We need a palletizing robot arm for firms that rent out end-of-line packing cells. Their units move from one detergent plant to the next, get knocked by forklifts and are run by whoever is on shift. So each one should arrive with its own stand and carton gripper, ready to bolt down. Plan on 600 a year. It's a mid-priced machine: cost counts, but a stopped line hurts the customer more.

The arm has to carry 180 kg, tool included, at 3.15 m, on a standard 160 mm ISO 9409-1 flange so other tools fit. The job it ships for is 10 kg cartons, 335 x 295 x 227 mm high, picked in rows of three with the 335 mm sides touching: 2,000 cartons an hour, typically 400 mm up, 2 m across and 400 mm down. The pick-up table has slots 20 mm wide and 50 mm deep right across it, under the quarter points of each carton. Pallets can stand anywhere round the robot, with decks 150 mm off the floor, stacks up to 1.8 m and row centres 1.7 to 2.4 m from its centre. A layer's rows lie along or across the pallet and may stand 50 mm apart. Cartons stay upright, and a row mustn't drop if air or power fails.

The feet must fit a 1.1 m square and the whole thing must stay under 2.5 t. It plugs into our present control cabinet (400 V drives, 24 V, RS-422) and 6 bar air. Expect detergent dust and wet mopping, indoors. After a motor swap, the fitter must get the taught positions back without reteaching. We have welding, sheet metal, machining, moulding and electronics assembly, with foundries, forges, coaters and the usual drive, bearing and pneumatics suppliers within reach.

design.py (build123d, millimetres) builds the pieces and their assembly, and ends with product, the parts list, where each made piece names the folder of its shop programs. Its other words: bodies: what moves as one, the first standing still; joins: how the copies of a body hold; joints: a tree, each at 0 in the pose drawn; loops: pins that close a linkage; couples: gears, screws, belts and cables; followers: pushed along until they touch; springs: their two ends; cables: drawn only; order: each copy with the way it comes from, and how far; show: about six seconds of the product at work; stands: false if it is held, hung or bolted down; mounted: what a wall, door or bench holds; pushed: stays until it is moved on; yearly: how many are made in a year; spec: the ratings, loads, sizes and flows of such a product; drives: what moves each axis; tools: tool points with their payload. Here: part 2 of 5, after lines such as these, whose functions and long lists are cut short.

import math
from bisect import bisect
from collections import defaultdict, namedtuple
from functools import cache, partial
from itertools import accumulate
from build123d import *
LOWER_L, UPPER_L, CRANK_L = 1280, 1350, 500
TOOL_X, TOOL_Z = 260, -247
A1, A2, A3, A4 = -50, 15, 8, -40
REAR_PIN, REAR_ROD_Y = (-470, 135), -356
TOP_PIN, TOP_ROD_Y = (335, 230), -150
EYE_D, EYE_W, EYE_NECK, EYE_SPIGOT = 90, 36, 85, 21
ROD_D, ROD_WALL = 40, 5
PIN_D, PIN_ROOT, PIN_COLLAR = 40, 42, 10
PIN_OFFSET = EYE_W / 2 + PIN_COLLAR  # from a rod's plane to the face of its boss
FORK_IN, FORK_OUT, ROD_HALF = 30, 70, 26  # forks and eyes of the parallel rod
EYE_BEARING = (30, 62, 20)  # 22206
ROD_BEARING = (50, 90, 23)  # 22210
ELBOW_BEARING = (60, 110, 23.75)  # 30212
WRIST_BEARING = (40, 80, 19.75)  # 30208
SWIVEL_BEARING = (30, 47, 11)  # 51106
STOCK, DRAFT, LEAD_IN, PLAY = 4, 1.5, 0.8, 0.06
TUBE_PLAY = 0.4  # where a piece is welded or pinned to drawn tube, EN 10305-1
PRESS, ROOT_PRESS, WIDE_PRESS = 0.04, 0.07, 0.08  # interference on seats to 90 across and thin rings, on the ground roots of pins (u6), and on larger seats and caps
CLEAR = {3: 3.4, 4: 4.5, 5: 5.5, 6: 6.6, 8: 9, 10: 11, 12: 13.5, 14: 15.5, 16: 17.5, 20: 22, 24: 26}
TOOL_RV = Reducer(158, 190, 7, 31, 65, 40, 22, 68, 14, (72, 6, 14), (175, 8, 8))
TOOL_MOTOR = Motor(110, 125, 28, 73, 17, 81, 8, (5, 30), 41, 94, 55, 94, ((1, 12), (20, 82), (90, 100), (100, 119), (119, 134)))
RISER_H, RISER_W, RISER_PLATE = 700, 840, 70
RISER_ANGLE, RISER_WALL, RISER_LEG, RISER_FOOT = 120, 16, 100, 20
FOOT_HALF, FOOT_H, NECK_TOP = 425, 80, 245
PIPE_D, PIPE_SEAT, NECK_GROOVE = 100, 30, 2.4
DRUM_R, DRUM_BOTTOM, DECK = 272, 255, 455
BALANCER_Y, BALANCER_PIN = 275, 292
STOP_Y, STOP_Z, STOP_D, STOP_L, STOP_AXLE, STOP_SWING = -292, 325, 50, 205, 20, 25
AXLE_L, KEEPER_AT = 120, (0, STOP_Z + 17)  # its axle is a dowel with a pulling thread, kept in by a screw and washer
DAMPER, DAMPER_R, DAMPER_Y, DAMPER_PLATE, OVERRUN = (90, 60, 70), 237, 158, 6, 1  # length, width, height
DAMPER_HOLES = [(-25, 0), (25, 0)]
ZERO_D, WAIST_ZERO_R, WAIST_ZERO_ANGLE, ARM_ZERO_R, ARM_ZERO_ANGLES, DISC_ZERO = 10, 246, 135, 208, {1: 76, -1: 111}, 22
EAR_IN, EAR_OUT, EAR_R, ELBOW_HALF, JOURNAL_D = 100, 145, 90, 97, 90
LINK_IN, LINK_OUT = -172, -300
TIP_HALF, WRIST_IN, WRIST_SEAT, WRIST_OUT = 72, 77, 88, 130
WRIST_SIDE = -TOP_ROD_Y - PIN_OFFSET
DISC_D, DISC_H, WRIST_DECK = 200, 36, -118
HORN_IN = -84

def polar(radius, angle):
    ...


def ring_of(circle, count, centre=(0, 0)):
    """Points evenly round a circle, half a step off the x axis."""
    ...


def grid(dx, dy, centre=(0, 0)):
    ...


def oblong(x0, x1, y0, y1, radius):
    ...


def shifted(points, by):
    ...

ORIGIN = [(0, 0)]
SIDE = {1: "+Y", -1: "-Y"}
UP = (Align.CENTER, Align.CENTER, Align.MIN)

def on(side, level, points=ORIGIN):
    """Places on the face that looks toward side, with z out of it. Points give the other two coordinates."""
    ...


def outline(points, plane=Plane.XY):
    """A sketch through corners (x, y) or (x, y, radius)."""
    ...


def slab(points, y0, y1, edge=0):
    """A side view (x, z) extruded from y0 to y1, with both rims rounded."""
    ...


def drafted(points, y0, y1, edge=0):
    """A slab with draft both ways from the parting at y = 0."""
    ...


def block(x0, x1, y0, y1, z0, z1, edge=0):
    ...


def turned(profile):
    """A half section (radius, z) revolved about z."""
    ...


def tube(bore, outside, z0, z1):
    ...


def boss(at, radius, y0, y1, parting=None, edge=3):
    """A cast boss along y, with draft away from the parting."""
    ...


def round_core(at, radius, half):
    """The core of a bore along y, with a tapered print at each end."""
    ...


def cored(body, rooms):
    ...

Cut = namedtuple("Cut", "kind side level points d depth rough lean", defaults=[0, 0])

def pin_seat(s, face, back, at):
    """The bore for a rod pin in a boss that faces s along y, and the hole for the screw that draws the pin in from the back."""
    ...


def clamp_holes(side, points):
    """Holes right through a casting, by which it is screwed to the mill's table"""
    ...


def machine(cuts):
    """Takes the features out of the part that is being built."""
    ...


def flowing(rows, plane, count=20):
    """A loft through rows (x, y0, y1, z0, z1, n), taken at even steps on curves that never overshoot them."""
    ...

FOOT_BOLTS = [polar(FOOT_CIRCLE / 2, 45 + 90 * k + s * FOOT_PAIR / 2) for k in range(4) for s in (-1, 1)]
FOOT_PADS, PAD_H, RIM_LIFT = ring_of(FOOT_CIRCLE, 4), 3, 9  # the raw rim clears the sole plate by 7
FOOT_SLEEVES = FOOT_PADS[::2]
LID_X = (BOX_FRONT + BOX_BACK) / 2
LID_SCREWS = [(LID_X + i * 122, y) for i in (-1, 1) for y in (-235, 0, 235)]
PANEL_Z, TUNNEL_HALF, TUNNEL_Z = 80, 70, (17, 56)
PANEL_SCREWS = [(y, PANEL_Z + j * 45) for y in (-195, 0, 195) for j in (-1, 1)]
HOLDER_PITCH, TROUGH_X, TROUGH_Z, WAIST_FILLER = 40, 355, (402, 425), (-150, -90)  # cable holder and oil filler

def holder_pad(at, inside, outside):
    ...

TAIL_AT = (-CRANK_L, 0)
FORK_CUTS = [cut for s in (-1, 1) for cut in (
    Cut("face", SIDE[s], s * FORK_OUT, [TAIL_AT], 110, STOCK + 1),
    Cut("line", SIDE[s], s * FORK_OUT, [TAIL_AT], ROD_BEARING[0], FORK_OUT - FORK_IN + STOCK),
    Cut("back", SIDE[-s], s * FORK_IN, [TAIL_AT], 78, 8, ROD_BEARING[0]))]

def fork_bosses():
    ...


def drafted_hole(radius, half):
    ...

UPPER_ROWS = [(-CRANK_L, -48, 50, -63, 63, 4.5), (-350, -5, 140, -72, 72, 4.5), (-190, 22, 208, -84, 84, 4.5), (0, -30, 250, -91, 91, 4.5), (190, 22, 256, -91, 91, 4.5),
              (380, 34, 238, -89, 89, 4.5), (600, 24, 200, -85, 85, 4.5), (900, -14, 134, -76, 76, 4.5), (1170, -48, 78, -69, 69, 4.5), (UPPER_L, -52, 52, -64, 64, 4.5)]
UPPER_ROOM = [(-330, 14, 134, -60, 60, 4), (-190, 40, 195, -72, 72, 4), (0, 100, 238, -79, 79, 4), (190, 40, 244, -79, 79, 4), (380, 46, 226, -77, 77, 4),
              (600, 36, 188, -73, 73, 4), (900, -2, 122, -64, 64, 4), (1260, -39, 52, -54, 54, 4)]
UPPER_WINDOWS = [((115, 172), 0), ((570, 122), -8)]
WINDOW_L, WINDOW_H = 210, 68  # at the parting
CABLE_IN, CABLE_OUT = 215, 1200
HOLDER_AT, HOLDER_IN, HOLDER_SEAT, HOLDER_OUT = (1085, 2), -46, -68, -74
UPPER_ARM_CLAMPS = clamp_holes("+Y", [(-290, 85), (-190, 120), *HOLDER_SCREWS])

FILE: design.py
UPPER_ARM_CUTS = [
    *[cut for s in (-1, 1) for cut in (
        Cut("face", SIDE[s], s * ELBOW_HALF, ORIGIN, 190, STOCK + 1, 88),
        Cut("seat", SIDE[s], s * ELBOW_HALF, ORIGIN, ELBOW_BEARING[1] - WIDE_PRESS, 34, 92),
        Cut("face", SIDE[s], s * TIP_HALF, [(UPPER_L, 0)], 130, STOCK + 1, 34),
        Cut("seat", SIDE[s], s * TIP_HALF, [(UPPER_L, 0)], 45, 52, 36))],
    *FORK_CUTS,
    UPPER_ARM_CLAMPS,
]


@cache
def upper_arm_body():
    with BuildPart() as arm:
        add(flowing(UPPER_ROWS, Plane.XZ, 30))
        add(boss((0, 0), EAR_R, -ELBOW_HALF - STOCK, ELBOW_HALF + STOCK))
        add(boss((UPPER_L, 0), 62, -TIP_HALF - STOCK, TIP_HALF + STOCK))
        add(boss(TAIL_AT, 60, 3 - FORK_OUT, FORK_OUT - 3, edge=6))
        for shape in (*fork_bosses(), holder_pad(HOLDER_AT, HOLDER_IN, HOLDER_OUT)):
            add(shape)
        with BuildSketch(Plane.XZ.offset(-HOLDER_SEAT)), Locations(HOLDER_AT):  # the holder's screws lie in a sunk oval
            SlotCenterToCenter(HOLDER_PITCH, 20)
        extrude(amount=10, taper=-10, mode=Mode.SUBTRACT)
    return arm.part


@cache
def upper_arm_rooms():
    with BuildPart() as room:
        add(flowing(UPPER_ROOM, Plane.XZ, 24))
        add(drafted([(-600, 110, 10), (-450, 110, 10), (-415, 20, 40), (-290, -50, 10), (-290, -100, 10), (-600, -100, 10)], -FORK_IN - 4, FORK_IN + 4))
        add([slab([(-445, 45), (-310, 18), (-310, 125), (-445, 66)], -32, 32, 6), *[block(s * 72, s * 140, -52, 52, 36, 120, 15) for s in SIDE]])
        for shape in (*fork_bosses(), holder_pad(HOLDER_AT, HOLDER_IN, HOLDER_OUT)):
            add(shape, mode=Mode.SUBTRACT)
        for (x, z), slope in UPPER_WINDOWS:
            add(Pos(x, 0, z) * Rot(0, -slope, 0) * drafted(oblong(-WINDOW_L / 2, WINDOW_L / 2, -WINDOW_H / 2, WINDOW_H / 2, 28), -120, 120))
        add(drafted(oblong(CABLE_IN - 65, CABLE_IN + 65, -40, 90, 24), -42, 42, 20))
        add(drafted(oblong(CABLE_OUT - 55, CABLE_OUT + 45, 15, 130, 24), -38, 38, 20))
    return [room.part, round_core((0, 0), 46, ELBOW_HALF), round_core((UPPER_L, 0), 18, TIP_HALF)]


def make_upper_arm():
    with BuildPart() as arm:
        add(cored(upper_arm_body(), upper_arm_rooms()))
        machine(UPPER_ARM_CUTS)
    return arm.part


# ---------------------------------------------------------------- link, rod eyes and wrist

LINK_WEB = Pos(0, -238, 0) * Rot(0, 0, 5.5)  # the web runs askew from the rear rod to the upper rod
LINK_SEATS = (LINK_IN - 34, LINK_OUT + 48)
REAR_BACK, TOP_BACK, WRIST_BACK = -254, -241, -62  # backs of the bosses for the rod pins
LINK_CLAMPS = clamp_holes("+Y", [(-340, 135), (-110, 50), (90, 175)])
LINK_CUTS = [
    LINK_CLAMPS,
    Cut("face", "-Y", LINK_OUT, ORIGIN, 160, STOCK + 1, 92),
    Cut("seat", "-Y", LINK_OUT, ORIGIN, ELBOW_BEARING[1] - WIDE_PRESS, LINK_SEATS[1] - LINK_OUT, 96),
    Cut("face", "-Y", REAR_ROD_Y + PIN_OFFSET, [REAR_PIN], 100, STOCK + 1),
    *pin_seat(-1, REAR_ROD_Y + PIN_OFFSET, REAR_BACK, REAR_PIN),
    Cut("face", "+Y", LINK_IN, ORIGIN, 160, STOCK + 1, 92),
    Cut("seat", "+Y", LINK_IN, ORIGIN, ELBOW_BEARING[1] - WIDE_PRESS, LINK_IN - LINK_SEATS[0], 96),
    Cut("face", "+Y", TOP_ROD_Y - PIN_OFFSET, [TOP_PIN], 110, STOCK + 1),
    *pin_seat(1, TOP_ROD_Y - PIN_OFFSET, TOP_BACK, TOP_PIN),
]


@cache
def link_casting():
    with BuildPart() as link:
        with Locations(LINK_WEB):
            add(slab([(-505, 108, 26), (20, -82, 70), (385, 218, 30), (342, 272, 30), (90, 222, 500), (-230, 226, 600), (-505, 168, 26)], -24, 24, 10))
            add(slab([(-10, 30, 14), (40, -45, 14), (358, 212, 14), (318, 252, 14)], -30, 21, 12))  # the strut to the upper rod
            panel = [(-380, 128, 12), (-95, 18, 20), (-40, 98, 60), (30, 108, 30), (135, 192, 10), (-225, 194, 300)]
            add(slab(panel, -10, 50, 6), mode=Mode.SUBTRACT)
            add(slab([(-125, 125, 16), (0, 125, 16), (0, 170, 16), (-125, 170, 16)], -30, 30), mode=Mode.SUBTRACT)
        add(boss((0, 0), 76, LINK_OUT - STOCK, LINK_IN + STOCK))
        add(boss(REAR_PIN, 45, REAR_ROD_Y + PIN_OFFSET - STOCK, REAR_BACK))
        add(boss(TOP_PIN, 50, TOP_BACK, TOP_ROD_Y - PIN_OFFSET + STOCK))
        with Locations(on("-Y", 0)):
            Cylinder(48, 400, align=UP, mode=Mode.SUBTRACT)
    return link.part


def make_link():
    with BuildPart() as link:
        add(link_casting())
        machine(LINK_CUTS)
    return link.part


EYE_CUTS = [
    Cut("face", "+Z", EYE_W / 2, ORIGIN, EYE_D + 10, STOCK, 46),
    Cut("seat", "+Z", EYE_W / 2, ORIGIN, EYE_BEARING[1] - PRESS, (EYE_W + EYE_BEARING[2]) / 2, 48),
    Cut("face", "-Z", -EYE_W / 2, ORIGIN, EYE_D + 10, STOCK, 46),
    Cut("bore", "-Z", -EYE_W / 2, ORIGIN, EYE_BEARING[1] - 5, 9, 48),
    Cut("seat", "-Z", -EYE_W / 2, ORIGIN, EYE_BEARING[1], 6, EYE_BEARING[1] - 5),
    Cut("face", "+X", EYE_NECK + EYE_SPIGOT, ORIGIN, 50, STOCK),
    Cut("spigot", "+X", EYE_NECK + EYE_SPIGOT, ORIGIN, ROD_D - 2 * ROD_WALL - TUBE_PLAY, EYE_SPIGOT, ROD_D + 6),
]
SWIVEL_EYE_CUTS = [*EYE_CUTS[:-1], EYE_CUTS[-1]._replace(d=SWIVEL_BEARING[0] - PLAY), Cut("tap", "+X", EYE_NECK + EYE_SPIGOT, ORIGIN, 16, 28)]


@cache
def eye_casting():
    half = EYE_W / 2 + 3
    with BuildPart() as eye:
        add(turned([(0, -half), (EYE_D / 2 - 1, -half, 7), (EYE_D / 2, 0), (EYE_D / 2 - 1, half, 7), (0, half)]))
        with Locations(on("+X", 0)):
            add(turned([(0, 32), (16, 32), (16, 58), (ROD_D / 2 + 2, 76, 4), (ROD_D / 2 + 2, EYE_NECK + 2), (ROD_D / 2, EYE_NECK + EYE_SPIGOT + 2), (0, EYE_NECK + EYE_SPIGOT + 3)]))
        add(drafted_hole(24, half), mode=Mode.SUBTRACT)
    return eye.part


def make_rod_eye():
    with BuildPart() as eye:
        add(eye_casting())
        machine(EYE_CUTS)
    return eye.part


def make_swivel_eye():
    with BuildPart() as eye:
        add(eye_casting())
        machine(SWIVEL_EYE_CUTS)
    return eye.part


TOOL_AT, WRIST_GATE = (TOOL_X, 0), (TOOL_X - 87.5, 0)
WRIST_BOTTOM = TOOL_Z + DISC_H + TOOL_RV.flange_to
BRACKET_SCREWS = [(315, 85), (315, 140)]
TONGUE_OUT, TONGUE_IN, WRIST_ZERO = -124, -DISC_D / 2 - 5, (TOOL_X, TOOL_Z + DISC_ZERO)  # the calibration pad reaches down beside the turning disc
EAR_TOP, EAR_PLUGS = 54, [(0, s * 114) for s in SIDE]  # grease holes
WRIST_PORTS, WRIST_FLOOR, MOTOR_PAD = [(TOOL_X + s * 71, 0) for s in SIDE], WRIST_DECK - 2, 126
WRIST_SIDE_CLAMPS, WRIST_FLOOR_CLAMPS = clamp_holes("+Y", [(80, -45)]), clamp_holes("+Z", [(x, y) for x in (95, 135) for y in (-60, 0, 60)])
WRIST_CUTS = [
    WRIST_SIDE_CLAMPS, WRIST_FLOOR_CLAMPS,
    *[cut for s in (1, -1) for cut in (
        Cut("face", SIDE[s], s * WRIST_OUT, ORIGIN, 116, STOCK + 1, 58),
        Cut("seat", SIDE[s], s * WRIST_OUT, ORIGIN, WRIST_BEARING[1] - PRESS, WRIST_OUT - WRIST_SEAT, 60),
        Cut("seat", SIDE[s], s * WRIST_SEAT, ORIGIN, 68, WRIST_SEAT - WRIST_IN + 1, 60))],
    Cut("face", "-Y", -WRIST_SIDE, [TOP_PIN], 124, STOCK + 1),
    *pin_seat(-1, -WRIST_SIDE, WRIST_BACK, TOP_PIN),
    Cut("ream", "-Y", TONGUE_OUT, [WRIST_ZERO], ZERO_D, TONGUE_IN - TONGUE_OUT),
    Cut("thread", "+Z", EAR_TOP, EAR_PLUGS, 6, EAR_TOP - WRIST_BEARING[1] / 2 + 1),
    Cut("thread", "+Y", HORN_IN, BRACKET_SCREWS, 8, WRIST_SIDE - 1 + HORN_IN),
    Cut("face", "-Z", WRIST_BOTTOM - STOCK, [WRIST_GATE], 30, 60),
    Cut("bore", "-Z", WRIST_BOTTOM - STOCK, [TOOL_AT], DISC_D + 6, STOCK, 146),
    Cut("seat", "-Z", WRIST_BOTTOM, [TOOL_AT], TOOL_RV.body, 36, 64),
    Cut("tap", "-Z", WRIST_BOTTOM, ring_of(*TOOL_RV.case_screws[:2], TOOL_AT), 8, 19),
    Cut("seat", "-Z", WRIST_BOTTOM + 36, [TOOL_AT], TOOL_MOTOR.spigot, WRIST_DECK - WRIST_BOTTOM - 32, 64),
    Cut("back", "+Z", WRIST_DECK, [TOOL_AT], MOTOR_PAD + 1, 8, TOOL_MOTOR.spigot),
    Cut("lead", "+Z", WRIST_DECK, [TOOL_AT], TOOL_MOTOR.spigot, 2),
    Cut("tap", "+Z", WRIST_DECK, grid(TOOL_MOTOR.screw_pitch, TOOL_MOTOR.screw_pitch, TOOL_AT), 8, 17),
    Cut("port", "-Z", WRIST_BOTTOM + 36, WRIST_PORTS, 12, WRIST_FLOOR - WRIST_BOTTOM - 36),
]


@cache
def wrist_body():
    flank = WRIST_SIDE - 2
    with BuildPart() as wrist:
        add(slab([(-66, 0, 44), (105, -176, 60), (300, -176, 30), (300, -85, 24), (150, -50, 60), (0, 62, 44)], -flank, flank, 20))
        add(slab([(-120, 120), (-120, -150), (20, -150), (75, -85, 20), (130, -85, 20), (170, WRIST_FLOOR, 20), (400, WRIST_FLOOR), (400, 120)], -WRIST_IN - 3, WRIST_IN + 3, 6), mode=Mode.SUBTRACT)
        # the horn for the upper rod
        add(slab([(105, -80, 20), (190, -150, 20), (345, -150, 30), (380, 250, 30), (300, 262, 30)], -flank - 1, HORN_IN, 10))
        add([boss(TOP_PIN, 57, -WRIST_SIDE - STOCK, -74, edge=6), on("+Y", 0, [TOP_PIN])[0] * turned([(0, HORN_IN), (42, HORN_IN), (18, WRIST_BACK, 3), (0, WRIST_BACK)])])
        add(slab([(150, -62, 14), (300, -62, 14), (300, 195, 10)], -flank - 12, 5 - flank, 5), mode=Mode.SUBTRACT)  # sunk panel
        add(slab([(TOOL_X - 28, -140, 8), (TOOL_X - 14, WRIST_ZERO[1] - 13, 12), (TOOL_X + 14, WRIST_ZERO[1] - 13, 12), (TOOL_X + 28, -140, 8)], TONGUE_OUT, TONGUE_IN, 5))
        add(block(TOOL_X - 20, TOOL_X + 20, TONGUE_OUT + 8, -96, WRIST_BOTTOM + 2, -142, 3))
        add(block(TOP_PIN[0] - 21, TOP_PIN[0] + 21, -119, -79, TOP_PIN[1] + 40, TOP_PIN[1] + 58, 2))  # seat for the mill's table
        with Locations(TOOL_AT):
            add(turned([(0, WRIST_BOTTOM - STOCK), (100, WRIST_BOTTOM - STOCK), (109, -165, 15), (107, WRIST_FLOOR, 10), (MOTOR_PAD / 2, WRIST_FLOOR),
                        (MOTOR_PAD / 2 - 0.2, WRIST_DECK + 3), (0, WRIST_DECK + 3)]))
        for s in SIDE:
            add(boss((0, 0), 54, *sorted((s * WRIST_IN, s * (WRIST_OUT + STOCK))), 0))
        with Locations(on("+Y", 0)):
            Cylinder(30, 300, mode=Mode.SUBTRACT)
    return wrist.part


def wrist_rooms():
    return [Pos(*TOOL_AT) * turned([(0, -290), (76, -290), (74, WRIST_BOTTOM + 32, 3), (32, WRIST_BOTTOM + 32), (32, WRIST_DECK + 25), (0, WRIST_DECK + 25)])]


def make_wrist_housing():
    with BuildPart() as wrist:
        add(cored(wrist_body(), wrist_rooms()))
        machine(WRIST_CUTS)
    return wrist.part


# ---------------------------------------------------------------- turned pieces

# Steps from start upward: (diameter, length) or (diameter, length, end diameter). A bore of 0 is solid. ground: the steps that are bearing seats or pressed roots.
Round = namedtuple("Round", "start outer bore holes threads ground", defaults=[(), (), (), ()])
SEAT_FIT = 0.02  # m5 on the bearing seats


def contour(start, steps, inside=False):
    """Corners (radius, z) along the steps, with a lead-in on every edge that stands out."""
    way, z, points = (1 if inside else -1), start, []
    for k, (d, length, *cone) in enumerate(steps):
        r0, r1 = d / 2, (cone or [d])[0] / 2
        before = way * ((steps[k - 1][2:] or steps[k - 1])[0] / 2 - r0) if k else 9
        after = way * (steps[k + 1][0] / 2 - r1) if k + 1 < len(steps) else 9
        points += [(r0 + way * LEAD_IN, z), (r0, z + LEAD_IN)] if d and before > 2 else [(r0, z)]
        z = round(z + length, 3)
        points += [(r1, z - LEAD_IN), (r1 + way * LEAD_IN, z)] if d and after > 2 else [(r1, z)]
    return list(dict.fromkeys(points))


def round_piece(piece):
    outer = contour(piece.start, piece.outer)
    inner = contour(piece.start, piece.bore, True) or [(0, outer[0][1]), (0, outer[-1][1])]
    with BuildPart() as part:
        revolve(outline(outer + inner[::-1], Plane.XZ), Axis.Z)
        if piece.holes:
            machine(piece.holes)
    return part.part


def end_tap(side, level, d=12, depth=20):
    return Cut("tap", side, level, ORIGIN, d, depth)


# Pivots
EYE_SEAT = [(54, PIN_COLLAR), (EYE_BEARING[0] + SEAT_FIT, EYE_W - 0.3)]
ROD_PIN = Round(-PIN_ROOT, [(PIN_D + ROOT_PRESS, PIN_ROOT), *EYE_SEAT], holes=[end_tap("+Z", PIN_COLLAR + EYE_W - 0.3), end_tap("-Z", -PIN_ROOT, depth=30)], ground=[0, 2])
WASHER_H = 10
LOCK_WASHER = Round(0, [(60, WASHER_H)], holes=[Cut("sink", "+Z", WASHER_H, ORIGIN, 12, WASHER_H)])
ROD_SHAFT = Round(-FORK_OUT + 0.3, [(ROD_BEARING[0] + 0.03, 2 * FORK_OUT - 0.3), (64, 6)], holes=[end_tap("-Z", -FORK_OUT + 0.3)], ground=[0])
SHIM_H, SHIM_PLAY = 2, 0.2
ROD_SEAL = Round(ROD_BEARING[2] / 2, [(58, 4.5), (ROD_BEARING[1] - 0.4, 9.5), (72, 2.5 - SHIM_PLAY)], [(ROD_BEARING[0] + 0.2, 16.5 - SHIM_PLAY)])
ELBOW_SEAT = ELBOW_HALF - 34
JOURNAL_STEP = ELBOW_SEAT + ELBOW_BEARING[2]
SPACER_HALF, JOURNAL_START = ELBOW_SEAT + 1.75, ELBOW_SEAT - 8
ELBOW_SPACER = Round(-SPACER_HALF, [(72, 10), (88, 2 * SPACER_HALF - 20), (72, 10)], [(65, 4, 60.2), (60.2, 2 * SPACER_HALF - 8), (60.2, 4, 65)])  # faced to suit, for 0.05 of preload
JOURNAL = [(ELBOW_BEARING[0] + SEAT_FIT, JOURNAL_STEP - JOURNAL_START), (JOURNAL_D - 0.03, EAR_OUT - 2 - JOURNAL_STEP), (JOURNAL_D, 19)]
JOURNAL_THREAD = (JOURNAL_D, 2, EAR_OUT + 17, EAR_OUT - 2)
LINK_STEP, LINK_NUT = -LINK_SEATS[0] - ELBOW_BEARING[2], -LINK_SEATS[1] + ELBOW_BEARING[2]
JOURNAL_END = 289
RIGHT_JOURNAL = Round(JOURNAL_START, [*JOURNAL, (80, LINK_STEP - EAR_OUT - 17), (ELBOW_BEARING[0] + SEAT_FIT, LINK_NUT - 2 - LINK_STEP), (ELBOW_BEARING[0], JOURNAL_END - LINK_NUT + 2)],
                      holes=[Cut("drill", side, level, ORIGIN, 22, 118) for side, level in (("+Z", JOURNAL_END), ("-Z", JOURNAL_START))],
                      threads=[JOURNAL_THREAD, (ELBOW_BEARING[0], 2, JOURNAL_END, LINK_NUT - 2)], ground=[0, 1, 4])
LEFT_JOURNAL = Round(JOURNAL_START, [*JOURNAL, (82, BALANCER_Y - PIN_OFFSET - EAR_OUT - 17, 54), *EYE_SEAT],
                     holes=[end_tap("+Z", BALANCER_Y + EYE_W / 2 - 0.3), end_tap("-Z", JOURNAL_START, 20, 46)], threads=[JOURNAL_THREAD], ground=[0, 1, 5])
WRIST_NUT, TIE_SEAT = WRIST_SEAT + WRIST_BEARING[2], 92
WRIST_SHAFT = Round(TIP_HALF - 50, [(45 + ROOT_PRESS, 50), (50, WRIST_SEAT - 1 - TIP_HALF), (WRIST_BEARING[0] + SEAT_FIT, WRIST_BEARING[2] - 1), (WRIST_BEARING[0], 13)],
                    [(0, TIE_SEAT - TIP_HALF + 50), (26, WRIST_NUT + 11 - TIE_SEAT)], [Cut("drill", "-Z", TIP_HALF - 50, ORIGIN, CLEAR[12], TIE_SEAT - TIP_HALF + 50)],
                    threads=[(WRIST_BEARING[0], 1.5, WRIST_NUT + 11, WRIST_NUT - 2)], ground=[0, 2])
WRIST_CAP = Round(-9, [(WRIST_BEARING[1] - PRESS + WIDE_PRESS, 9), (98, 7)])
LINK_CAP = Round(-10, [(ELBOW_BEARING[1], 10), (138, 12), (138, 9, 122)], [(92, 27), (0, 4)])
PIPE_BORE, PIPE_L = 88, DECK + 18 - NECK_TOP + PIPE_SEAT
CABLE_PIPE = Round(0, [(PIPE_D + WIDE_PRESS, 24), (PIPE_D - PLAY, PIPE_L - 24)], holes=[Cut("stock", "+Z", PIPE_L, ORIGIN, PIPE_BORE, PIPE_L)])
CABLE_GUIDE = Round(-16, [(PIPE_D + 24, 24)], [(PIPE_D + 0.1, 16), (80, 2), (80, 6, 92)], [Cut("thread", side, s * (PIPE_D / 2 + 12), [(0, -8)], 6, 12.5) for s, side in ((1, "+X"), (-1, "-X"))])
STOP_PIN = Round(-STOP_L, [(STOP_D, STOP_L + 22)], holes=[Cut("ream", "+Y", STOP_D / 2, ORIGIN, STOP_AXLE + 0.1, STOP_D)])

# Tool flange ISO 9409-1-160-11-M12
TOOL_CIRCLE, CLAMP_CLOCK = 160, 90  # the clamp is turned on it so that its lines wind about as far either way
TOOL_HOLES, ADAPTER_HOLES = ([polar(TOOL_CIRCLE / 2, 30 * k - clock) for k in range(12)] for clock in (0, CLAMP_CLOCK))
TOOL_DOWEL, TOOL_SCREWS = TOOL_HOLES[:1], TOOL_HOLES[1:]
DISC_SEAT = 25
TURNING_DISC = Round(0, [(DISC_D, DISC_H - 4), (126, 4)], [(100, 8), (TOOL_RV.pilot, DISC_H - 8)],
                     [Cut("spot", "-Z", 8, ring_of(*TOOL_RV.output_screws[:2]), 23, DISC_SEAT - 8), Cut("drill", "-Z", DISC_SEAT, ring_of(*TOOL_RV.output_screws[:2]), CLEAR[14], DISC_H - DISC_SEAT),
                      Cut("thread", "-Z", 0, TOOL_SCREWS, 12, DISC_H - 4), Cut("ream", "-Z", 0, TOOL_DOWEL, 12, DISC_H - 4), Cut("dowel", "-Y", -DISC_D / 2, [(0, DISC_ZERO)], ZERO_D, 8)])
CENTRING_RING = Round(-7, [(100 - 0.04, 14.8)], [(80, 14.8)])

# Balancer: the housing's pieces are measured from the upper eye, the rod's from the lower
BARREL_D, BARREL_WALL, BARREL_TOP, BARREL_END = 210, 5, -70, -780
PULL_D, PULL_WALL, GUIDE_D, GUIDE_WALL, GUIDE_END, PISTON_Z = 75, 6, 50, 4, -745, 860
BARREL_BORE, PULL_BORE = BARREL_D - 2 * BARREL_WALL, PULL_D - 2 * PULL_WALL
BARREL_SPIGOT, RING_PLAY = BARREL_BORE - 0.2, 0.8
# outside, wire, active coils, free length: 56 N/mm together, 5.3 kN upright, 17.5 kN and 620 MPa at 70 degrees, 22 kN and 780 MPa at 85
OUTER_SPRING, INNER_SPRING = (194, 21, 11, 725), (146, 16, 14.5, 706)
OUTER_PILOT, INNER_PILOT, PILOT_H = OUTER_SPRING[0] - 2 * OUTER_SPRING[1] - 1, INNER_SPRING[0] - 2 * INNER_SPRING[1] - 1, 9  # centre each spring at both ends
# Two M12 screws in place of the top wall's plugs hold the piston down, so that the eyes come off their pins unloaded; the barrel is greased here too.
JACK_HOLES = [polar(44, 40), polar(44, 220)]
TOP_WALL = Round(-EYE_NECK - 30, [(PULL_BORE - 3, 12), (BARREL_SPIGOT, BARREL_TOP + EYE_NECK + 18), (BARREL_D, 4), (BARREL_D, 4, 150)], [(GUIDE_D + TUBE_PLAY, 8), (30, 22), (104, 23, 108)],
                 [Cut("thread", "+Z", -EYE_NECK, JACK_HOLES, 12, 18)])
END_WALL = Round(BARREL_END, [(BARREL_D, 10), (BARREL_SPIGOT, 12), (OUTER_PILOT, PILOT_H), (INNER_PILOT, PILOT_H)], [(92, 4), (95.5, 3.15), (92, 15), (80, 2 * PILOT_H - 0.15)],  # groove DIN 472 92 x 3
                 [Cut("drill", "-Z", BARREL_END, [(-(OUTER_PILOT + 1) / 2, 0)], 6, 22 + PILOT_H)])  # vent and drain, between the springs
GUIDE_RING = Round(BARREL_END + 7.15, [(91.9, 15)], [(PULL_D + 0.3, 15)])  # whole; a spare is slit to go round the rod
BUSH_D, BUSH_L = PULL_BORE - 0.4, 40
GUIDE_BUSH = Round(GUIDE_END, [(BUSH_D, BUSH_L)], [(GUIDE_D + TUBE_PLAY, BUSH_L)], [Cut("drill", SIDE[s], s * BUSH_D / 2, [(0, GUIDE_END + BUSH_L / 2)], 5, 8) for s in SIDE])
GUIDE_TUBE_CUTS = [Cut("drill", SIDE[s], s * GUIDE_D / 2, [(0, BUSH_L / 2)], 5, GUIDE_WALL + 1) for s in SIDE]
# The piston's ring runs in the honed barrel, 290 or more from the guide bush. It stays 38 from the top wall's weld and 330 from the closing weld
PISTON = Round(PISTON_Z, [(BARREL_BORE - 4, 6), (BARREL_BORE - 12 + WIDE_PRESS, 14)], [(PULL_D + 0.2, 14), (PULL_BORE, 6)])
PISTON_RING = Round(PISTON_Z + 6, [(BARREL_BORE - RING_PLAY, 14)], [(BARREL_BORE - 12, 14)])
# It carries the inner spring and lines it, so that it can't buckle; its countersink clears the piston's weld
SPRING_GUIDE = Round(PISTON_Z - 240, [(INNER_PILOT - 8, 15, INNER_PILOT), (INNER_PILOT, 225 - PILOT_H), (OUTER_PILOT, PILOT_H)], [(PULL_D + 1, 233), (PULL_D + 1, 7, PULL_D + 17)])
NIPPLE_Z = 40
PULL_ROD_CUTS = [Cut("thread", "-X", -PULL_D / 2, [(0, NIPPLE_Z)], 6, PULL_WALL + 1)]  # grease for the swivel bearing and the guide bush
ROD_PLUG = Round(EYE_NECK, [(PULL_D, 10), (PULL_BORE - TUBE_PLAY, 15)], [(30.1, 10), (SWIVEL_BEARING[1] + 0.5, 15)])
SWIVEL_WASHER_H = 12
SWIVEL_WASHER = Round(EYE_NECK + EYE_SPIGOT, [(45, SWIVEL_WASHER_H)], holes=[Cut("drill", "+Z", EYE_NECK + EYE_SPIGOT + SWIVEL_WASHER_H, ORIGIN, CLEAR[16], SWIVEL_WASHER_H)])
BARREL_L, GUIDE_L, PULL_L = BARREL_TOP - BARREL_END - 10, -GUIDE_END - EYE_NECK - 22, PISTON_Z + 4 - EYE_NECK
BALANCER_REACH = (LOWER_L * math.sin(math.radians(A2)), LOWER_L * math.cos(math.radians(A2)) - BALANCER_PIN)
BALANCER_L = math.hypot(*BALANCER_REACH)
OUTER_L = round(PISTON_Z - BALANCER_L - BARREL_END - 22, 2)
INNER_L = OUTER_L - 2 * PILOT_H


def make_rod_pin():
    return round_piece(ROD_PIN)


def make_lock_washer():
    return round_piece(LOCK_WASHER)


def make_rod_shaft():
    return round_piece(ROD_SHAFT)


def make_rod_seal():
    return round_piece(ROD_SEAL)


def make_right_journal():
    return round_piece(RIGHT_JOURNAL)


def make_left_journal():
    return round_piece(LEFT_JOURNAL)


def make_wrist_shaft():
    return round_piece(WRIST_SHAFT)


def make_wrist_cap():
    return round_piece(WRIST_CAP)


def make_link_cap():
    return round_piece(LINK_CAP)


def make_cable_pipe():
    return round_piece(CABLE_PIPE)


def make_cable_guide():
    return round_piece(CABLE_GUIDE)


def make_stop_pin():
    return round_piece(STOP_PIN)


def make_turning_disc():
    return round_piece(TURNING_DISC)


def make_centring_ring():
    return round_piece(CENTRING_RING)


def make_top_wall():
    return round_piece(TOP_WALL)


def make_end_wall():
    return round_piece(END_WALL)


def make_guide_ring():
    return round_piece(GUIDE_RING)


def make_guide_bush():
    return round_piece(GUIDE_BUSH)


def make_piston():
    return round_piece(PISTON)


def make_piston_ring():
    return round_piece(PISTON_RING)


def make_spring_guide():
    return round_piece(SPRING_GUIDE)


def make_elbow_spacer():
    return round_piece(ELBOW_SPACER)


def make_hose_guide():
    return round_piece(HOSE_GUIDE)


def make_rod_plug():
    return round_piece(ROD_PLUG)


def make_swivel_washer():
    return round_piece(SWIVEL_WASHER)


def make_pivot_post():
    return round_piece(PIVOT_POST)


def cut_tube(d, wall, length):
    with BuildPart() as part:
        with BuildSketch():
            Circle(d / 2)
            if wall:
                Circle(d / 2 - wall, mode=Mode.SUBTRACT)
        extrude(amount=length)
    return part.part


def make_lower_rod_tube():
    return cut_tube(ROD_D, ROD_WALL, LOWER_L - 2 * EYE_NECK)


def make_upper_rod_tube():
    return cut_tube(ROD_D, ROD_WALL, UPPER_L - 2 * EYE_NECK)


def make_balancer_barrel():
    return cut_tube(BARREL_D, BARREL_WALL, BARREL_L)


def make_guide_tube():
    with BuildPart() as guide:
        add(cut_tube(GUIDE_D, GUIDE_WALL, GUIDE_L))
        machine(GUIDE_TUBE_CUTS)
    return guide.part


def make_pull_rod():
    with BuildPart() as rod:
        add(cut_tube(PULL_D, PULL_WALL, PULL_L))
        machine(PULL_ROD_CUTS)
    return rod.part


def make_outer_spring():
    return cut_tube(*OUTER_SPRING[:2], OUTER_L)


def make_inner_spring():
    return cut_tube(*INNER_SPRING[:2], INNER_L)


# ---------------------------------------------------------------- plates and bars

# A plate lies on z = 0: its outline, its windows (x, y, diameter) or (x, y, length, width, radius), and what is drilled afterwards.
Plate = namedtuple("Plate", "thickness corners windows holes", defaults=[(), ()])
# A bar runs along z from 0.
Bar = namedtuple("Bar", "width height length holes")


def plate_sketch(plate):
    with BuildSketch() as sketch:
        add(outline(plate.corners))
        for x, y, *size in plate.windows:
            with Locations((x, y)):
                if len(size) == 1:
                    Circle(size[0] / 2, mode=Mode.SUBTRACT)
                else:
                    RectangleRounded(*size, mode=Mode.SUBTRACT)
    return sketch.sketch


def plate_piece(plate):
    with BuildPart() as part:
        extrude(plate_sketch(plate), plate.thickness)
        if plate.holes:
            machine(plate.holes)
    return part.part


def bar_piece(bar):
    with BuildPart() as part:
        Box(bar.width, bar.height, bar.length, align=UP)
        machine(bar.holes)
    return part.part


def through(kind, thickness, points, size):
    """Holes through a plate for screws of that size."""
    return Cut(kind, "+Z", thickness, points, CLEAR[size] if kind == "drill" else size, thickness)


# Riser
SOLE_SEAT = RISER_PLATE - 2  # four seats for the base's pads, faced in one set-up and level within 0.2
RISER_HALF, RISER_TOP = RISER_W / 2, RISER_H - SOLE_SEAT
LEG_AT, LEG_L = RISER_HALF - RISER_WALL - RISER_LEG / 2, RISER_TOP - RISER_WALL - RISER_FOOT
LEG_WALL = 8
BEAM_SCREWS = [(x, RISER_HALF - 65) for x in (-150, 150)]
RISER_SCREWS = [p for x, y in BEAM_SCREWS for p in ((x, y), (x, -y), (y, x), (-y, x))]
SOLE_PLATE = Plate(RISER_PLATE, oblong(-RISER_HALF, RISER_HALF, -RISER_HALF, RISER_HALF, 30), [(0, 0, 600)],
                   [Cut("spot", "+Z", RISER_PLATE, FOOT_PADS, 176, RISER_PLATE - SOLE_SEAT), Cut("spot", "+Z", RISER_PLATE, RISER_SCREWS, 26, 26), through("drill", RISER_PLATE, RISER_SCREWS, 16),
                    through("thread", SOLE_SEAT, FOOT_BOLTS, 24), Cut("dowel", "+Z", SOLE_SEAT, FOOT_SLEEVES, 25, 21)])

ANCHORS, LEVELLING_SCREW = [(85, -55), (-55, 85), (85, 85)], (90, 15)
RISER_PAD = Plate(RISER_FOOT, oblong(-90, 120, -90, 120, 15), [(*p, 22) for p in ANCHORS], [through("thread", RISER_FOOT, [LEVELLING_SCREW], 20)])
RISER_BEAM_CUTS = [Cut("thread", "+Z", 0, [(x, y - RISER_HALF) for x, y in BEAM_SCREWS], 16, RISER_WALL)]


def make_riser_beam():
    with BuildPart() as beam:
        a, t = -RISER_ANGLE, -RISER_WALL
        extrude(outline([(0, 0), (a, 0), (a, t), (t, t), (t, a), (0, a)], Plane.YZ), RISER_HALF, both=True)
        extrude(outline([(-RISER_HALF, 0), (RISER_HALF, 0), (0, -RISER_HALF)]), a, mode=Mode.INTERSECT)  # mitres
        machine(RISER_BEAM_CUTS)
    return beam.part


def make_riser_leg():
    with BuildPart() as leg:
        with BuildSketch():
            RectangleRounded(RISER_LEG, RISER_LEG, 2 * LEG_WALL)
            RectangleRounded(RISER_LEG - 2 * LEG_WALL, RISER_LEG - 2 * LEG_WALL, LEG_WALL, mode=Mode.SUBTRACT)
        extrude(amount=LEG_L)
    return leg.part


# Covers and boards of the connector housing
SHEET, COVER_T, STANDOFF, BOARD_T = 3, 5, 12, 1.6
SMB_SIZE, SMB_AT, BRAKE_SIZE, BRAKE_AT, BATTERY_AT = (110, 150), (10, 110), (70, 110), (10, -130), (60, -20)
SMB_HOLES, BRAKE_HOLES = grid(SMB_SIZE[0] - 12, SMB_SIZE[1] - 12), grid(BRAKE_SIZE[0] - 12, BRAKE_SIZE[1] - 12)
# first pin of each plug
SMB_INLET, SMB_CELL, SMB_RESOLVERS = (-36, 66), (34, 66), [(26 * k - 49, -61.5) for k in range(4)]
BRAKE_INLET, BRAKE_SWITCHES, BRAKE_COILS = (-12, 46), [(-26, 23 - 19 * k) for k in range(4)], [(22, 23 - 19 * k) for k in range(4)]
BATTERY_HOLES = [(0, -38), (0, 38)]
BOARD_POSTS = shifted(SMB_HOLES, SMB_AT) + shifted(BRAKE_HOLES, BRAKE_AT)
BATTERY_POSTS = shifted(BATTERY_HOLES, BATTERY_AT)
LID_HOLES, PANEL_HOLES = shifted(LID_SCREWS, (-LID_X, 0)), [(PANEL_Z - z, y) for y, z in PANEL_SCREWS]
BASE_LID = Plate(COVER_T, oblong(-138, 138, -264, 264, 8), [(*p, CLEAR[6]) for p in LID_HOLES])
# Three sockets of which no plug fits another: rectangular size 24B for the motors, round shell 36 for the signals, round shell 22 for the user
POWER_AT, SIGNAL_AT, USER_AT, AIR_INLET = (0, -106), (0, 88), (0, 150), (0, 38)
POWER_HOLES, SIGNAL_HOLES, USER_HOLES, SIGNAL_SHELL, USER_SHELL = grid(32, 130), grid(38, 38), grid(26, 26), 36, 22
SOCKET_SCREWS = shifted(POWER_HOLES, POWER_AT) + shifted(SIGNAL_HOLES, SIGNAL_AT) + shifted(USER_HOLES, USER_AT)
BUTTONS_AT, BUTTON_HOLES, GUARD_HOLES, GUARD_T = (0, -5), grid(30, 22), [(-32, 0), (32, 0)], 15
BUTTONS, GUARD_SCREWS = shifted(BUTTON_HOLES, BUTTONS_AT), shifted(GUARD_HOLES, BUTTONS_AT)
# Each brake button lies 7 deep in a well of the guard, which only a fingertip enters
BUTTON_GUARD = Plate(GUARD_T, oblong(-38, 38, -24, 24, 8), (), [Cut("drill", "+Z", GUARD_T, BUTTON_HOLES, 18, GUARD_T), through("drill", GUARD_T, GUARD_HOLES, 4)])
CONNECTOR_PLATE = Plate(COVER_T, oblong(-58, 58, -208, 208, 8),
                        [*[(*p, CLEAR[6]) for p in PANEL_HOLES], (*POWER_AT, 35, 112, 3), (*SIGNAL_AT, SIGNAL_SHELL), (*USER_AT, USER_SHELL), *[(*p, 7.2) for p in BUTTONS], (*AIR_INLET, 20.4)],
                        [through("thread", COVER_T, SOCKET_SCREWS + GUARD_SCREWS, 4)])
GASKET, GASKET_FITTED, SPACER_D = 5, 3.5, 9.5  # closed-cell foam, squeezed 30% onto a spacer ring at each screw
LID_GASKET = Plate(GASKET, BASE_LID.corners, [*[(*p, SPACER_D) for p in LID_HOLES], (0, 0, 214, 482, 15)])
PANEL_GASKET = Plate(GASKET, CONNECTOR_PLATE.corners, [*[(*p, SPACER_D) for p in PANEL_HOLES], (0, 0, 70, 360, 10)])
MEASUREMENT_BOARD = Plate(BOARD_T, [(*p, 3) for p in (grid(*SMB_SIZE)[k] for k in (0, 2, 3, 1))], [(*p, 3.2) for p in SMB_HOLES])
BRAKE_BOARD = Plate(BOARD_T, [(*p, 3) for p in (grid(*BRAKE_SIZE)[k] for k in (0, 2, 3, 1))], [(*p, 3.2) for p in BRAKE_HOLES])

# Bracket over the wrist motor, in the wrist's coordinates
BRACKET_X, BRACKET_Y, BRACKET_Z = (298, 440), 105, (62, 162)
TOOL_SOCKET_AT, MANIFOLD_AT = (-20, 122), (60, 82)
BRACKET_HOLES = [(y + s * 22, z) for y, z in (TOOL_SOCKET_AT, MANIFOLD_AT) for s in SIDE]


def make_hose_bracket():
    (x0, x1), (z0, z1), y, t = BRACKET_X, BRACKET_Z, HORN_IN, COVER_T
    with BuildPart() as bracket:
        extrude(outline([(x0, y), (x1, y, 2 * t), (x1, BRACKET_Y), (x1 - t, BRACKET_Y), (x1 - t, y + t, t), (x0, y + t)], Plane.XY.offset(z0)), z1 - z0)
        machine([Cut("drill", "-Y", y, BRACKET_SCREWS, CLEAR[8], t), Cut("drill", "+X", x1, BRACKET_HOLES, CLEAR[6], t)])
    return bracket.part


# Carton clamp, measured from the tool flange: the jaws close along x and are long in y
ADAPTER_T, POST_X, POST_Y, BEAM_TOP, BEAM_HALF = 30, 167, 130, -203, 370
BAR_W, BAR_H, CROSS_T, SIDE_T, JAW_T, PAD_T = 45, 40, 15, 12, 20, 4
GUIDE_SHAFT_D, GUIDE_SHAFT_HALF, GUIDE_Z, BLOCK_DEPTH, SHAFT_CHAMFER = 30, 430, -255, 66, 1.5
CROSS_Y = BEAM_HALF + CROSS_T
GUIDE_Y, SIDE_Y, BUSH_SHIM_T, BUSH_HOLES = CROSS_Y + 35, CROSS_Y + BLOCK_DEPTH, 1, grid(58, 58)
BUSH_X, SUPPORT_X = (-50, 73), (-380, 254, 325, 380)
CARTON_X, CARTON_Z, CARTON_L, JAW_Z = (40, 375), (-657, -430), 295, (-650, -415)
TIE_W, TIE_H = 30, 80
TIE_AT, RAM_Z, RAM_OUT = (7, -345), -282, 84.5
RAM_BORE, RAM_SIDE, RAM_L, RAM_CAP, RAM_PITCH, RAM_COLLAR = 63, 75, 221, 40.5, 56.5, 45  # ISO 15552
RAM_X = BAR_W / 2 - POST_X
DRIVER_X = TIE_AT[0] - TIE_W / 2 - CROSS_T
# The claw hangs from above the cartons and swings outward and up. On its way it dips 37 under them
CLAW_AT, CLAW_D, CLAW_LEVER, CLAW_ANGLE, CLAW_SWING, CLAW_PIVOT = (-4, -410), 20, 62, 184, 70, (-58, -631)
# A cylinder at each end of its shaft holds it shut, with 51 N m together. The whole row makes 26 N m at mid tine and 39 on the tips; the jaws keep it from tipping
CLAW_CRANK_T, TINE_TIP, POST_ROOT = 15, 134, 14
CRANK_GAP = 1.5  # from carriage to crank: past the flanges of its bushes, the claw has 1.2 of end play
POST_SCREWS = [(i * POST_X + k * 11, j * POST_Y) for i in SIDE for j in SIDE for k in SIDE]
BEAM_END_SCREWS = [(i * POST_X + k * 11, BEAM_TOP - BAR_H / 2) for i in SIDE for k in SIDE]
SUPPORT_SCREWS = [(x, GUIDE_Z + k * 22) for x in SUPPORT_X for k in SIDE]
BUSH_SCREWS = [p for x in BUSH_X for p in shifted(BUSH_HOLES, (x, GUIDE_Z))]
JAW_SCREW_Z = (-445, -530, -600)
MOVING_JAW_X, FIXED_JAW_X = CARTON_X[0] - PAD_T - JAW_T, CARTON_X[1] + PAD_T
MOVING_SCREWS, FIXED_SCREWS = ([(x + JAW_T / 2, z) for z in JAW_SCREW_Z] for x in (MOVING_JAW_X, FIXED_JAW_X))
TIE_TAPS = [(0, k * 28) for k in (-1, 0, 1)]
TIE_SCREWS = shifted(TIE_TAPS, TIE_AT)
HANGER_SCREWS, SENSOR_SCREWS = [(-x, GUIDE_Z - 22) for x in SUPPORT_X[1:3]], [(-415, -315), (-415, -340)]
ARM_SCREWS, CARTON_SENSOR = [(x, GUIDE_Z - 22) for x in (150, 180)], (165, -335)
HOSE_GUIDES = [(-152, -48), (114, -110)]
VALVE_PLATE_SCREWS = [(i * POST_X, y) for i in SIDE for y in (-350, -215)]
VALVES_AT, JUNCTION_AT, REGULATOR_AT = (20, -280), (-255, -280), (245, -280)
UNIT_HOLES = [(0, -25), (0, 25)]
UNIT_SCREWS = [p for at in (VALVES_AT, JUNCTION_AT, REGULATOR_AT) for p in shifted(UNIT_HOLES, at)]
MOUNT_SCREWS, DRIVER_SCREWS = [(k * 22, BEAM_TOP - BAR_H / 2) for k in SIDE], grid(40, 54, (0, TIE_AT[1]))


def end_taps(length, points=((-11, 0), (11, 0))):
    return [Cut("tap", "+Z", length, points, 8, 20), Cut("tap", "-Z", 0, points, 8, 20)]


ADAPTER_PLATE = Bar(2 * POST_X + BAR_W, 2 * POST_Y + BAR_H, ADAPTER_T,
                    [Cut("seat", "+Z", ADAPTER_T, ORIGIN, 100, 7), Cut("seat", "+Z", ADAPTER_T, HOSE_GUIDES, 46, ADAPTER_T + 0.5),
                     through("drill", ADAPTER_T, POST_SCREWS, 8), through("drill", ADAPTER_T, ADAPTER_HOLES[1:], 12), through("ream", ADAPTER_T, ADAPTER_HOLES[:1], 12)])
HOSE_GUIDE = Round(-ADAPTER_T, [(46 + WIDE_PRESS, ADAPTER_T), (56, 22)], [(42, 8, 32), (32, 32), (32, 12, 50)])
POST_L = -BEAM_TOP - ADAPTER_T
CLAMP_POST = Bar(BAR_W, BAR_H, POST_L, [*end_taps(POST_L), Cut("drill", "-Y", -BAR_H / 2, [(0, POST_L - 38), (0, POST_L - 68)], 18, BAR_H)])
LONG_BEAM = Bar(BAR_W, BAR_H, 2 * BEAM_HALF,
                [*end_taps(2 * BEAM_HALF), Cut("drill", "+Y", BAR_H / 2, [(x - POST_X, BEAM_HALF - y) for x, y in POST_SCREWS[:4]], CLEAR[8], BAR_H),
                 Cut("tap", "+Y", BAR_H / 2, [(0, BEAM_HALF - y) for x, y in VALVE_PLATE_SCREWS[:2]], 6, 14), Cut("tap", "+X", BAR_W / 2, [(0, BEAM_HALF - y) for y, z in MOUNT_SCREWS], 8, 20)])
TIE_BAR = Bar(TIE_W, TIE_H, 2 * SIDE_Y, [*end_taps(2 * SIDE_Y, TIE_TAPS), Cut("tap", "-X", -TIE_W / 2, [(z - TIE_AT[1], SIDE_Y - y) for y, z in DRIVER_SCREWS], 8, 20)])
SHAFT_SUPPORT = Bar(30, 60, BLOCK_DEPTH, [through("drill", BLOCK_DEPTH, [(0, -22), (0, 22)], 8), Cut("seat", "+X", 15, [(0, GUIDE_Y - CROSS_Y)], GUIDE_SHAFT_D, 30.5)])
CROSS_BEAM = Plate(CROSS_T, oblong(-400, 400, -290, BEAM_TOP, 6), [(s * x, -232, 28) for s in SIDE for x in (0, 58, 116, 225, 283) if (s, x) != (-1, 0)],
                   [through("sink", CROSS_T, BEAM_END_SCREWS, 8), through("thread", CROSS_T, sorted({(s * x, z) for s in SIDE for x, z in SUPPORT_SCREWS + HANGER_SCREWS + ARM_SCREWS}), 8)])
# Steel: the grip bends each leg with 40 MPa, and with 63 in the fastest swing
FIXED_CHEEK = Plate(SIDE_T, [(190, BEAM_TOP, 6), (412, BEAM_TOP, 6), (412, JAW_Z[0], 6), (376, JAW_Z[0], 6), (376, -400, 100), (305, -290, 30), (190, -290, 6)], (),
                    [through("drill", SIDE_T, SUPPORT_SCREWS[2:] + FIXED_SCREWS, 8)])
CARRIAGE = Plate(SIDE_T, [(-90, -214, 8), (113, -214, 8), (113, -296, 10), (38, -368, 30), (38, JAW_Z[0], 8), (-77, JAW_Z[0], 14), (-77, -612, 14), (-32, -575, 30),
                          (-32, -364, 30), (-90, -296, 10)], [*[(x, GUIDE_Z, 48, 26, 12.5) for x in BUSH_X], (12, -282, 18)],
                 [through("drill", SIDE_T, BUSH_SCREWS + TIE_SCREWS + MOVING_SCREWS, 8), through("ream", SIDE_T, [CLAW_AT], CLAW_D + 3), through("ream", SIDE_T, [CLAW_PIVOT], POST_ROOT)])
BUSH_SHIM = Plate(BUSH_SHIM_T, oblong(-39, 39, -36, 36, 3), [(*p, CLEAR[8]) for p in BUSH_HOLES])  # from a set of 0.1 steps, chosen so that the jaw slides freely
PIVOT_POST = Round(0.5 - SIDE_T, [(POST_ROOT - 0.03, SIDE_T - 0.5), (26, CLAW_CRANK_T + CRANK_GAP)],
                   holes=[Cut("thread", "+Z", CLAW_CRANK_T + CRANK_GAP, ORIGIN, 8, SIDE_T - 0.5 + CLAW_CRANK_T + CRANK_GAP)])
JAW_PLATE = Plate(JAW_T, oblong(-SIDE_Y, SIDE_Y, *JAW_Z, 3), (), [Cut("tap", side, s * SIDE_Y, [(z, JAW_T / 2) for z in JAW_SCREW_Z], 8, 20) for s, side in ((1, "+X"), (-1, "-X"))])
JAW_PAD = Plate(PAD_T, oblong(4 - SIDE_Y, SIDE_Y - 4, JAW_Z[0] + 2, JAW_Z[1] - 2, 6))
RAM_MOUNT = Plate(SIDE_T, oblong(-45, 45, RAM_Z - 40, BEAM_TOP, 6), [(0, RAM_Z, RAM_COLLAR + 0.5)], [through("drill", SIDE_T, grid(RAM_PITCH, RAM_PITCH, (0, RAM_Z)) + MOUNT_SCREWS, 8)])
JAW_DRIVER = Plate(CROSS_T, [(-38, TIE_AT[1] - TIE_H / 2, 6), (38, TIE_AT[1] - TIE_H / 2, 6), (30, RAM_Z + 22, 15), (-30, RAM_Z + 22, 15)], (),
                   [through("drill", CROSS_T, DRIVER_SCREWS, 8), Cut("drill", "+Z", CROSS_T, [(0, RAM_Z)], 16.5, CROSS_T)])
TINE_TOP = CARTON_Z[0] - CLAW_AT[1]
TINE = Plate(8, [(-18, 18, 16), (17, 18, 16), (17, -20, 30), (-20, -200, 30), (12, TINE_TOP, 8), (TINE_TIP, TINE_TOP, 1.5), (TINE_TIP, TINE_TOP - 4, 1.5), (-4, TINE_TOP - 15, 14), (-44, -205, 40)],
             [(0, 0, CLAW_D + 0.2)])
CRANK_PIN = Cut("blind", "-X", -18, [(0, CLAW_CRANK_T / 2)], 5, 38)
CLAW_CRANK = Plate(CLAW_CRANK_T, [(-18, -19, 16), (CLAW_LEVER + 12, -11, 10), (CLAW_LEVER + 12, 11, 10), (-18, 19, 16)], (),
                   [through("ream", CLAW_CRANK_T, ORIGIN, CLAW_D), through("thread", CLAW_CRANK_T, [(CLAW_LEVER, 0)], 8), CRANK_PIN])
CLAW_SHAFT_L = 2 * (SIDE_Y + SIDE_T + CRANK_GAP + CLAW_CRANK_T)
CLAW_SHAFT_CUTS = [Cut("drill", "-X", -CLAW_D / 2, [(0, CLAW_CRANK_T / 2), (0, CLAW_SHAFT_L - CLAW_CRANK_T / 2)], 5, CLAW_D)]
HOSE_HANGER = Plate(SIDE_T, [(-240, -263, 6), (-240, -290, 6), (-402, -290, 10), (-402, -375, 40), (-495, -375, 45), (-495, -220, 8), (-471, -220, 8), (-471, -353, 20), (-428, -353, 20), (-428, -263, 20)], (),
                    [through("drill", SIDE_T, HANGER_SCREWS, 8), through("thread", SIDE_T, SENSOR_SCREWS, 4)])
SENSOR_ARM = Plate(SIDE_T, [(138, -263, 6), (192, -263, 6), (182, -362, 15), (112, -402, 6), (102, -384, 6), (148, -350, 15)], (),
                   [through("drill", SIDE_T, ARM_SCREWS, 8), through("thread", SIDE_T, shifted([(0, -12.5), (0, 12.5)], CARTON_SENSOR), 4)])
VALVE_PLATE = Plate(SHEET, oblong(-315, 315, -370, -195, 8), [(*p, CLEAR[6]) for p in VALVE_PLATE_SCREWS + UNIT_SCREWS])


def make_sole_plate():
    return plate_piece(SOLE_PLATE)


def make_riser_pad():
    return plate_piece(RISER_PAD)


def make_base_lid():
    return plate_piece(BASE_LID)


def make_connector_plate():
    return plate_piece(CONNECTOR_PLATE)


def make_button_guard():
    return plate_piece(BUTTON_GUARD)


def make_lid_gasket():
    return plate_piece(LID_GASKET)


def make_panel_gasket():
    return plate_piece(PANEL_GASKET)


def make_measurement_board():
    return plate_piece(MEASUREMENT_BOARD)


def make_brake_board():
    return plate_piece(BRAKE_BOARD)


def make_adapter_plate():
    return bar_piece(ADAPTER_PLATE)


def make_clamp_post():
    return bar_piece(CLAMP_POST)


def make_long_beam():
    return bar_piece(LONG_BEAM)


def make_tie_bar():
    return bar_piece(TIE_BAR)


def make_shaft_support():
    return bar_piece(SHAFT_SUPPORT)


def make_cross_beam():
    return plate_piece(CROSS_BEAM)


def make_fixed_cheek():
    return plate_piece(FIXED_CHEEK)


def make_carriage():
    return plate_piece(CARRIAGE)


def make_jaw_plate():
    return plate_piece(JAW_PLATE)


def make_jaw_pad():
    return plate_piece(JAW_PAD)


def make_ram_mount():
    return plate_piece(RAM_MOUNT)


def make_jaw_driver():
    return plate_piece(JAW_DRIVER)


def make_tine():
    return plate_piece(TINE)


def make_claw_crank():
    return plate_piece(CLAW_CRANK)


def make_hose_hanger():
    return plate_piece(HOSE_HANGER)


def make_sensor_arm():
    return plate_piece(SENSOR_ARM)


def make_bush_shim():
    return plate_piece(BUSH_SHIM)


def make_valve_plate():
    return plate_piece(VALVE_PLATE)


def make_guide_shaft():
    with BuildPart() as shaft:
        Cylinder(GUIDE_SHAFT_D / 2, 2 * GUIDE_SHAFT_HALF, align=UP)
        chamfer(shaft.edges().filter_by(GeomType.CIRCLE), SHAFT_CHAMFER)
    return shaft.part


def make_claw_shaft():
    with BuildPart() as shaft:
        Cylinder(CLAW_D / 2, CLAW_SHAFT_L, align=UP)
        machine(CLAW_SHAFT_CUTS)
    return shaft.part


# ---------------------------------------------------------------- bought units

def make_cap_screw(d, length):
    with BuildPart() as screw:
        head = {3: 5.5, 4: 7, 5: 8.5, 6: 10, 8: 13, 10: 16}.get(d, 1.5 * d) / 2
        revolve(outline([(0, -length), (d / 2, -length), (d / 2, 0), (head, 0), (head, 0.9 * d), (head - 0.1 * d, d), (0, d)], Plane.XZ), Axis.Z)
        with BuildSketch(Plane.XY.offset(d)):
            RegularPolygon(0.46 * d, 6)
        extrude(amount=-0.55 * d, mode=Mode.SUBTRACT)
    return screw.part


def make_countersunk_screw(d, length):
    with BuildPart() as screw:
        revolve(outline([(0, -length), (d / 2, -length), (d / 2, -0.62 * d), (1.12 * d, 0), (0, 0)], Plane.XZ), Axis.Z)
        with BuildSketch():
            RegularPolygon(0.37 * d, 6)
        extrude(amount=-0.44 * d, mode=Mode.SUBTRACT)
    return screw.part


def make_hexagon(bore, flats, height):
    with BuildPart() as nut:
        with BuildSketch():
            RegularPolygon(flats / 2, 6, major_radius=False)
            Circle(bore / 2, mode=Mode.SUBTRACT)
        extrude(amount=height)
    return nut.part


def make_hexagon_bolt(d, length):
    with BuildPart() as bolt:
        with BuildSketch():
            RegularPolygon(0.75 * d, 6, major_radius=False)
        extrude(amount=0.625 * d)
        add(tube(0, d, -length, 0))
    return bolt.part


def make_taper_plug():
    with BuildPart() as plug:
        add(tube(0, 12, -10, 0))
        with BuildSketch():
            RegularPolygon(3, 6, major_radius=False)
        extrude(amount=-5, mode=Mode.SUBTRACT)
    return plug.part


def make_oil_plug():
    with BuildPart() as plug:
        add(make_stepped(0, -14, (20, 14), (25, 5)))
        with BuildSketch(Plane.XY.offset(5)):
            RegularPolygon(9.5, 6, major_radius=False)
        extrude(amount=8)
        add(make_stepped(0, 13, (18, 14), (24, 12)))  # drain coupling and its cap
    return plug.part


def make_pull_dowel():
    r = STOP_AXLE / 2
    return turned([(0, -AXLE_L), (r - 1, -AXLE_L), (r, 3.5 - AXLE_L), (r, -0.5), (r - 0.5, 0), (5, 0), (5, -18), (4.25, -18), (4.25, -28), (0, -28)])


def make_weld_stud():
    return turned([(0, 0), (3.75, 0), (3.75, 1), (3, 1), (3, STANDOFF), (1.5, STANDOFF), (1.5, 4), (0, 4)])


def make_damper(length, width, height):
    """A block bonded to a steel plate, with its two screws sunk down to the plate."""
    with BuildPart() as damper:
        Box(length, width, height, align=UP)
        fillet(damper.edges().filter_by(Axis.Z) + damper.edges().group_by(Axis.Z)[-1], 5)
        machine([Cut("spot", "+Z", height, DAMPER_HOLES, 15, height - DAMPER_PLATE), through("drill", DAMPER_PLATE, DAMPER_HOLES, 8)])
    return damper.part


def make_grease_nipple():
    with BuildPart() as nipple:
        add([make_hexagon(2, 7, 3), make_stepped(2, -5.5, (6, 5.5), (4.5, 7), (6.5, 3))])
    return nipple.part


def make_check_valve(port):
    """It screws into a cylinder's port, and lets the air out only while the other line has pressure."""
    with BuildPart() as valve:
        add([make_stepped(0, -6, (port, 6), (port + 7, 30), (9, 8)), on("+X", 0, [(0, 14)])[0] * tube(0, 13, 0, 26)])
    return valve.part


def make_lock_nut(bore, outside, height):
    with BuildPart() as nut:
        with BuildSketch():
            Circle(outside / 2)
            Circle(bore / 2, mode=Mode.SUBTRACT)
            with PolarLocations(outside / 2, 4):
                Rectangle(7, 8, mode=Mode.SUBTRACT)
        extrude(amount=height)
    return nut.part


def make_ring(bore, outside, z0, z1):
    return tube(bore, outside, z0, z1)


def make_stepped(bore, start, *steps):
    """A round fitting: (diameter, length) for each step upward."""
    levels = list(accumulate((length for d, length in steps), initial=start))
    return turned([(bore / 2, start), *[(d / 2, z) for (d, length), z0 in zip(steps, levels) for z in (z0, z0 + length)], (bore / 2, levels[-1])])


def make_collar(bore, outside, width):
    with BuildPart() as collar:
        add(tube(bore, outside, 0, width))
        machine([collar_tap(bore, outside, width)._replace(depth=outside / 2)])
    return collar.part


def collar_tap(bore, outside, width):
    return Cut("thread", "+X", outside / 2, [(0, width / 2)], 6, (outside - bore) / 2)


def make_circlip(bore, outside, width):
    with BuildPart() as clip:
        with BuildSketch():
            Circle(outside / 2)
            Circle(bore / 2, mode=Mode.SUBTRACT)
            with Locations((outside / 2, 0)):
                Rectangle(30, 24, mode=Mode.SUBTRACT)
        extrude(amount=width)
    return clip.part


def make_o_ring(bore, cord):
    with BuildPart() as ring:
        Torus((bore + cord) / 2, cord / 2)
    return ring.part


def make_lip_seal(shaft, outside, width):
    a, b = shaft / 2, outside / 2
    return turned([(a, 0), (a + 2, 0), (a + 3, width - 2), (b - 2, width - 2), (b - 2, 0), (b, 0), (b, width), (a + 1, width), (a, 2)])


def make_spherical_ring(bore, outside, width, outer):
    """Half of a spherical roller bearing; the inner half includes the rollers."""
    with BuildPart() as ring:
        Cylinder(outside / 2, width)
        if outer:
            Sphere(0.45 * outside + 0.04, mode=Mode.SUBTRACT)
        else:
            Sphere(0.45 * outside, mode=Mode.INTERSECT)
            Cylinder(bore / 2, width, mode=Mode.SUBTRACT)
    return ring.part
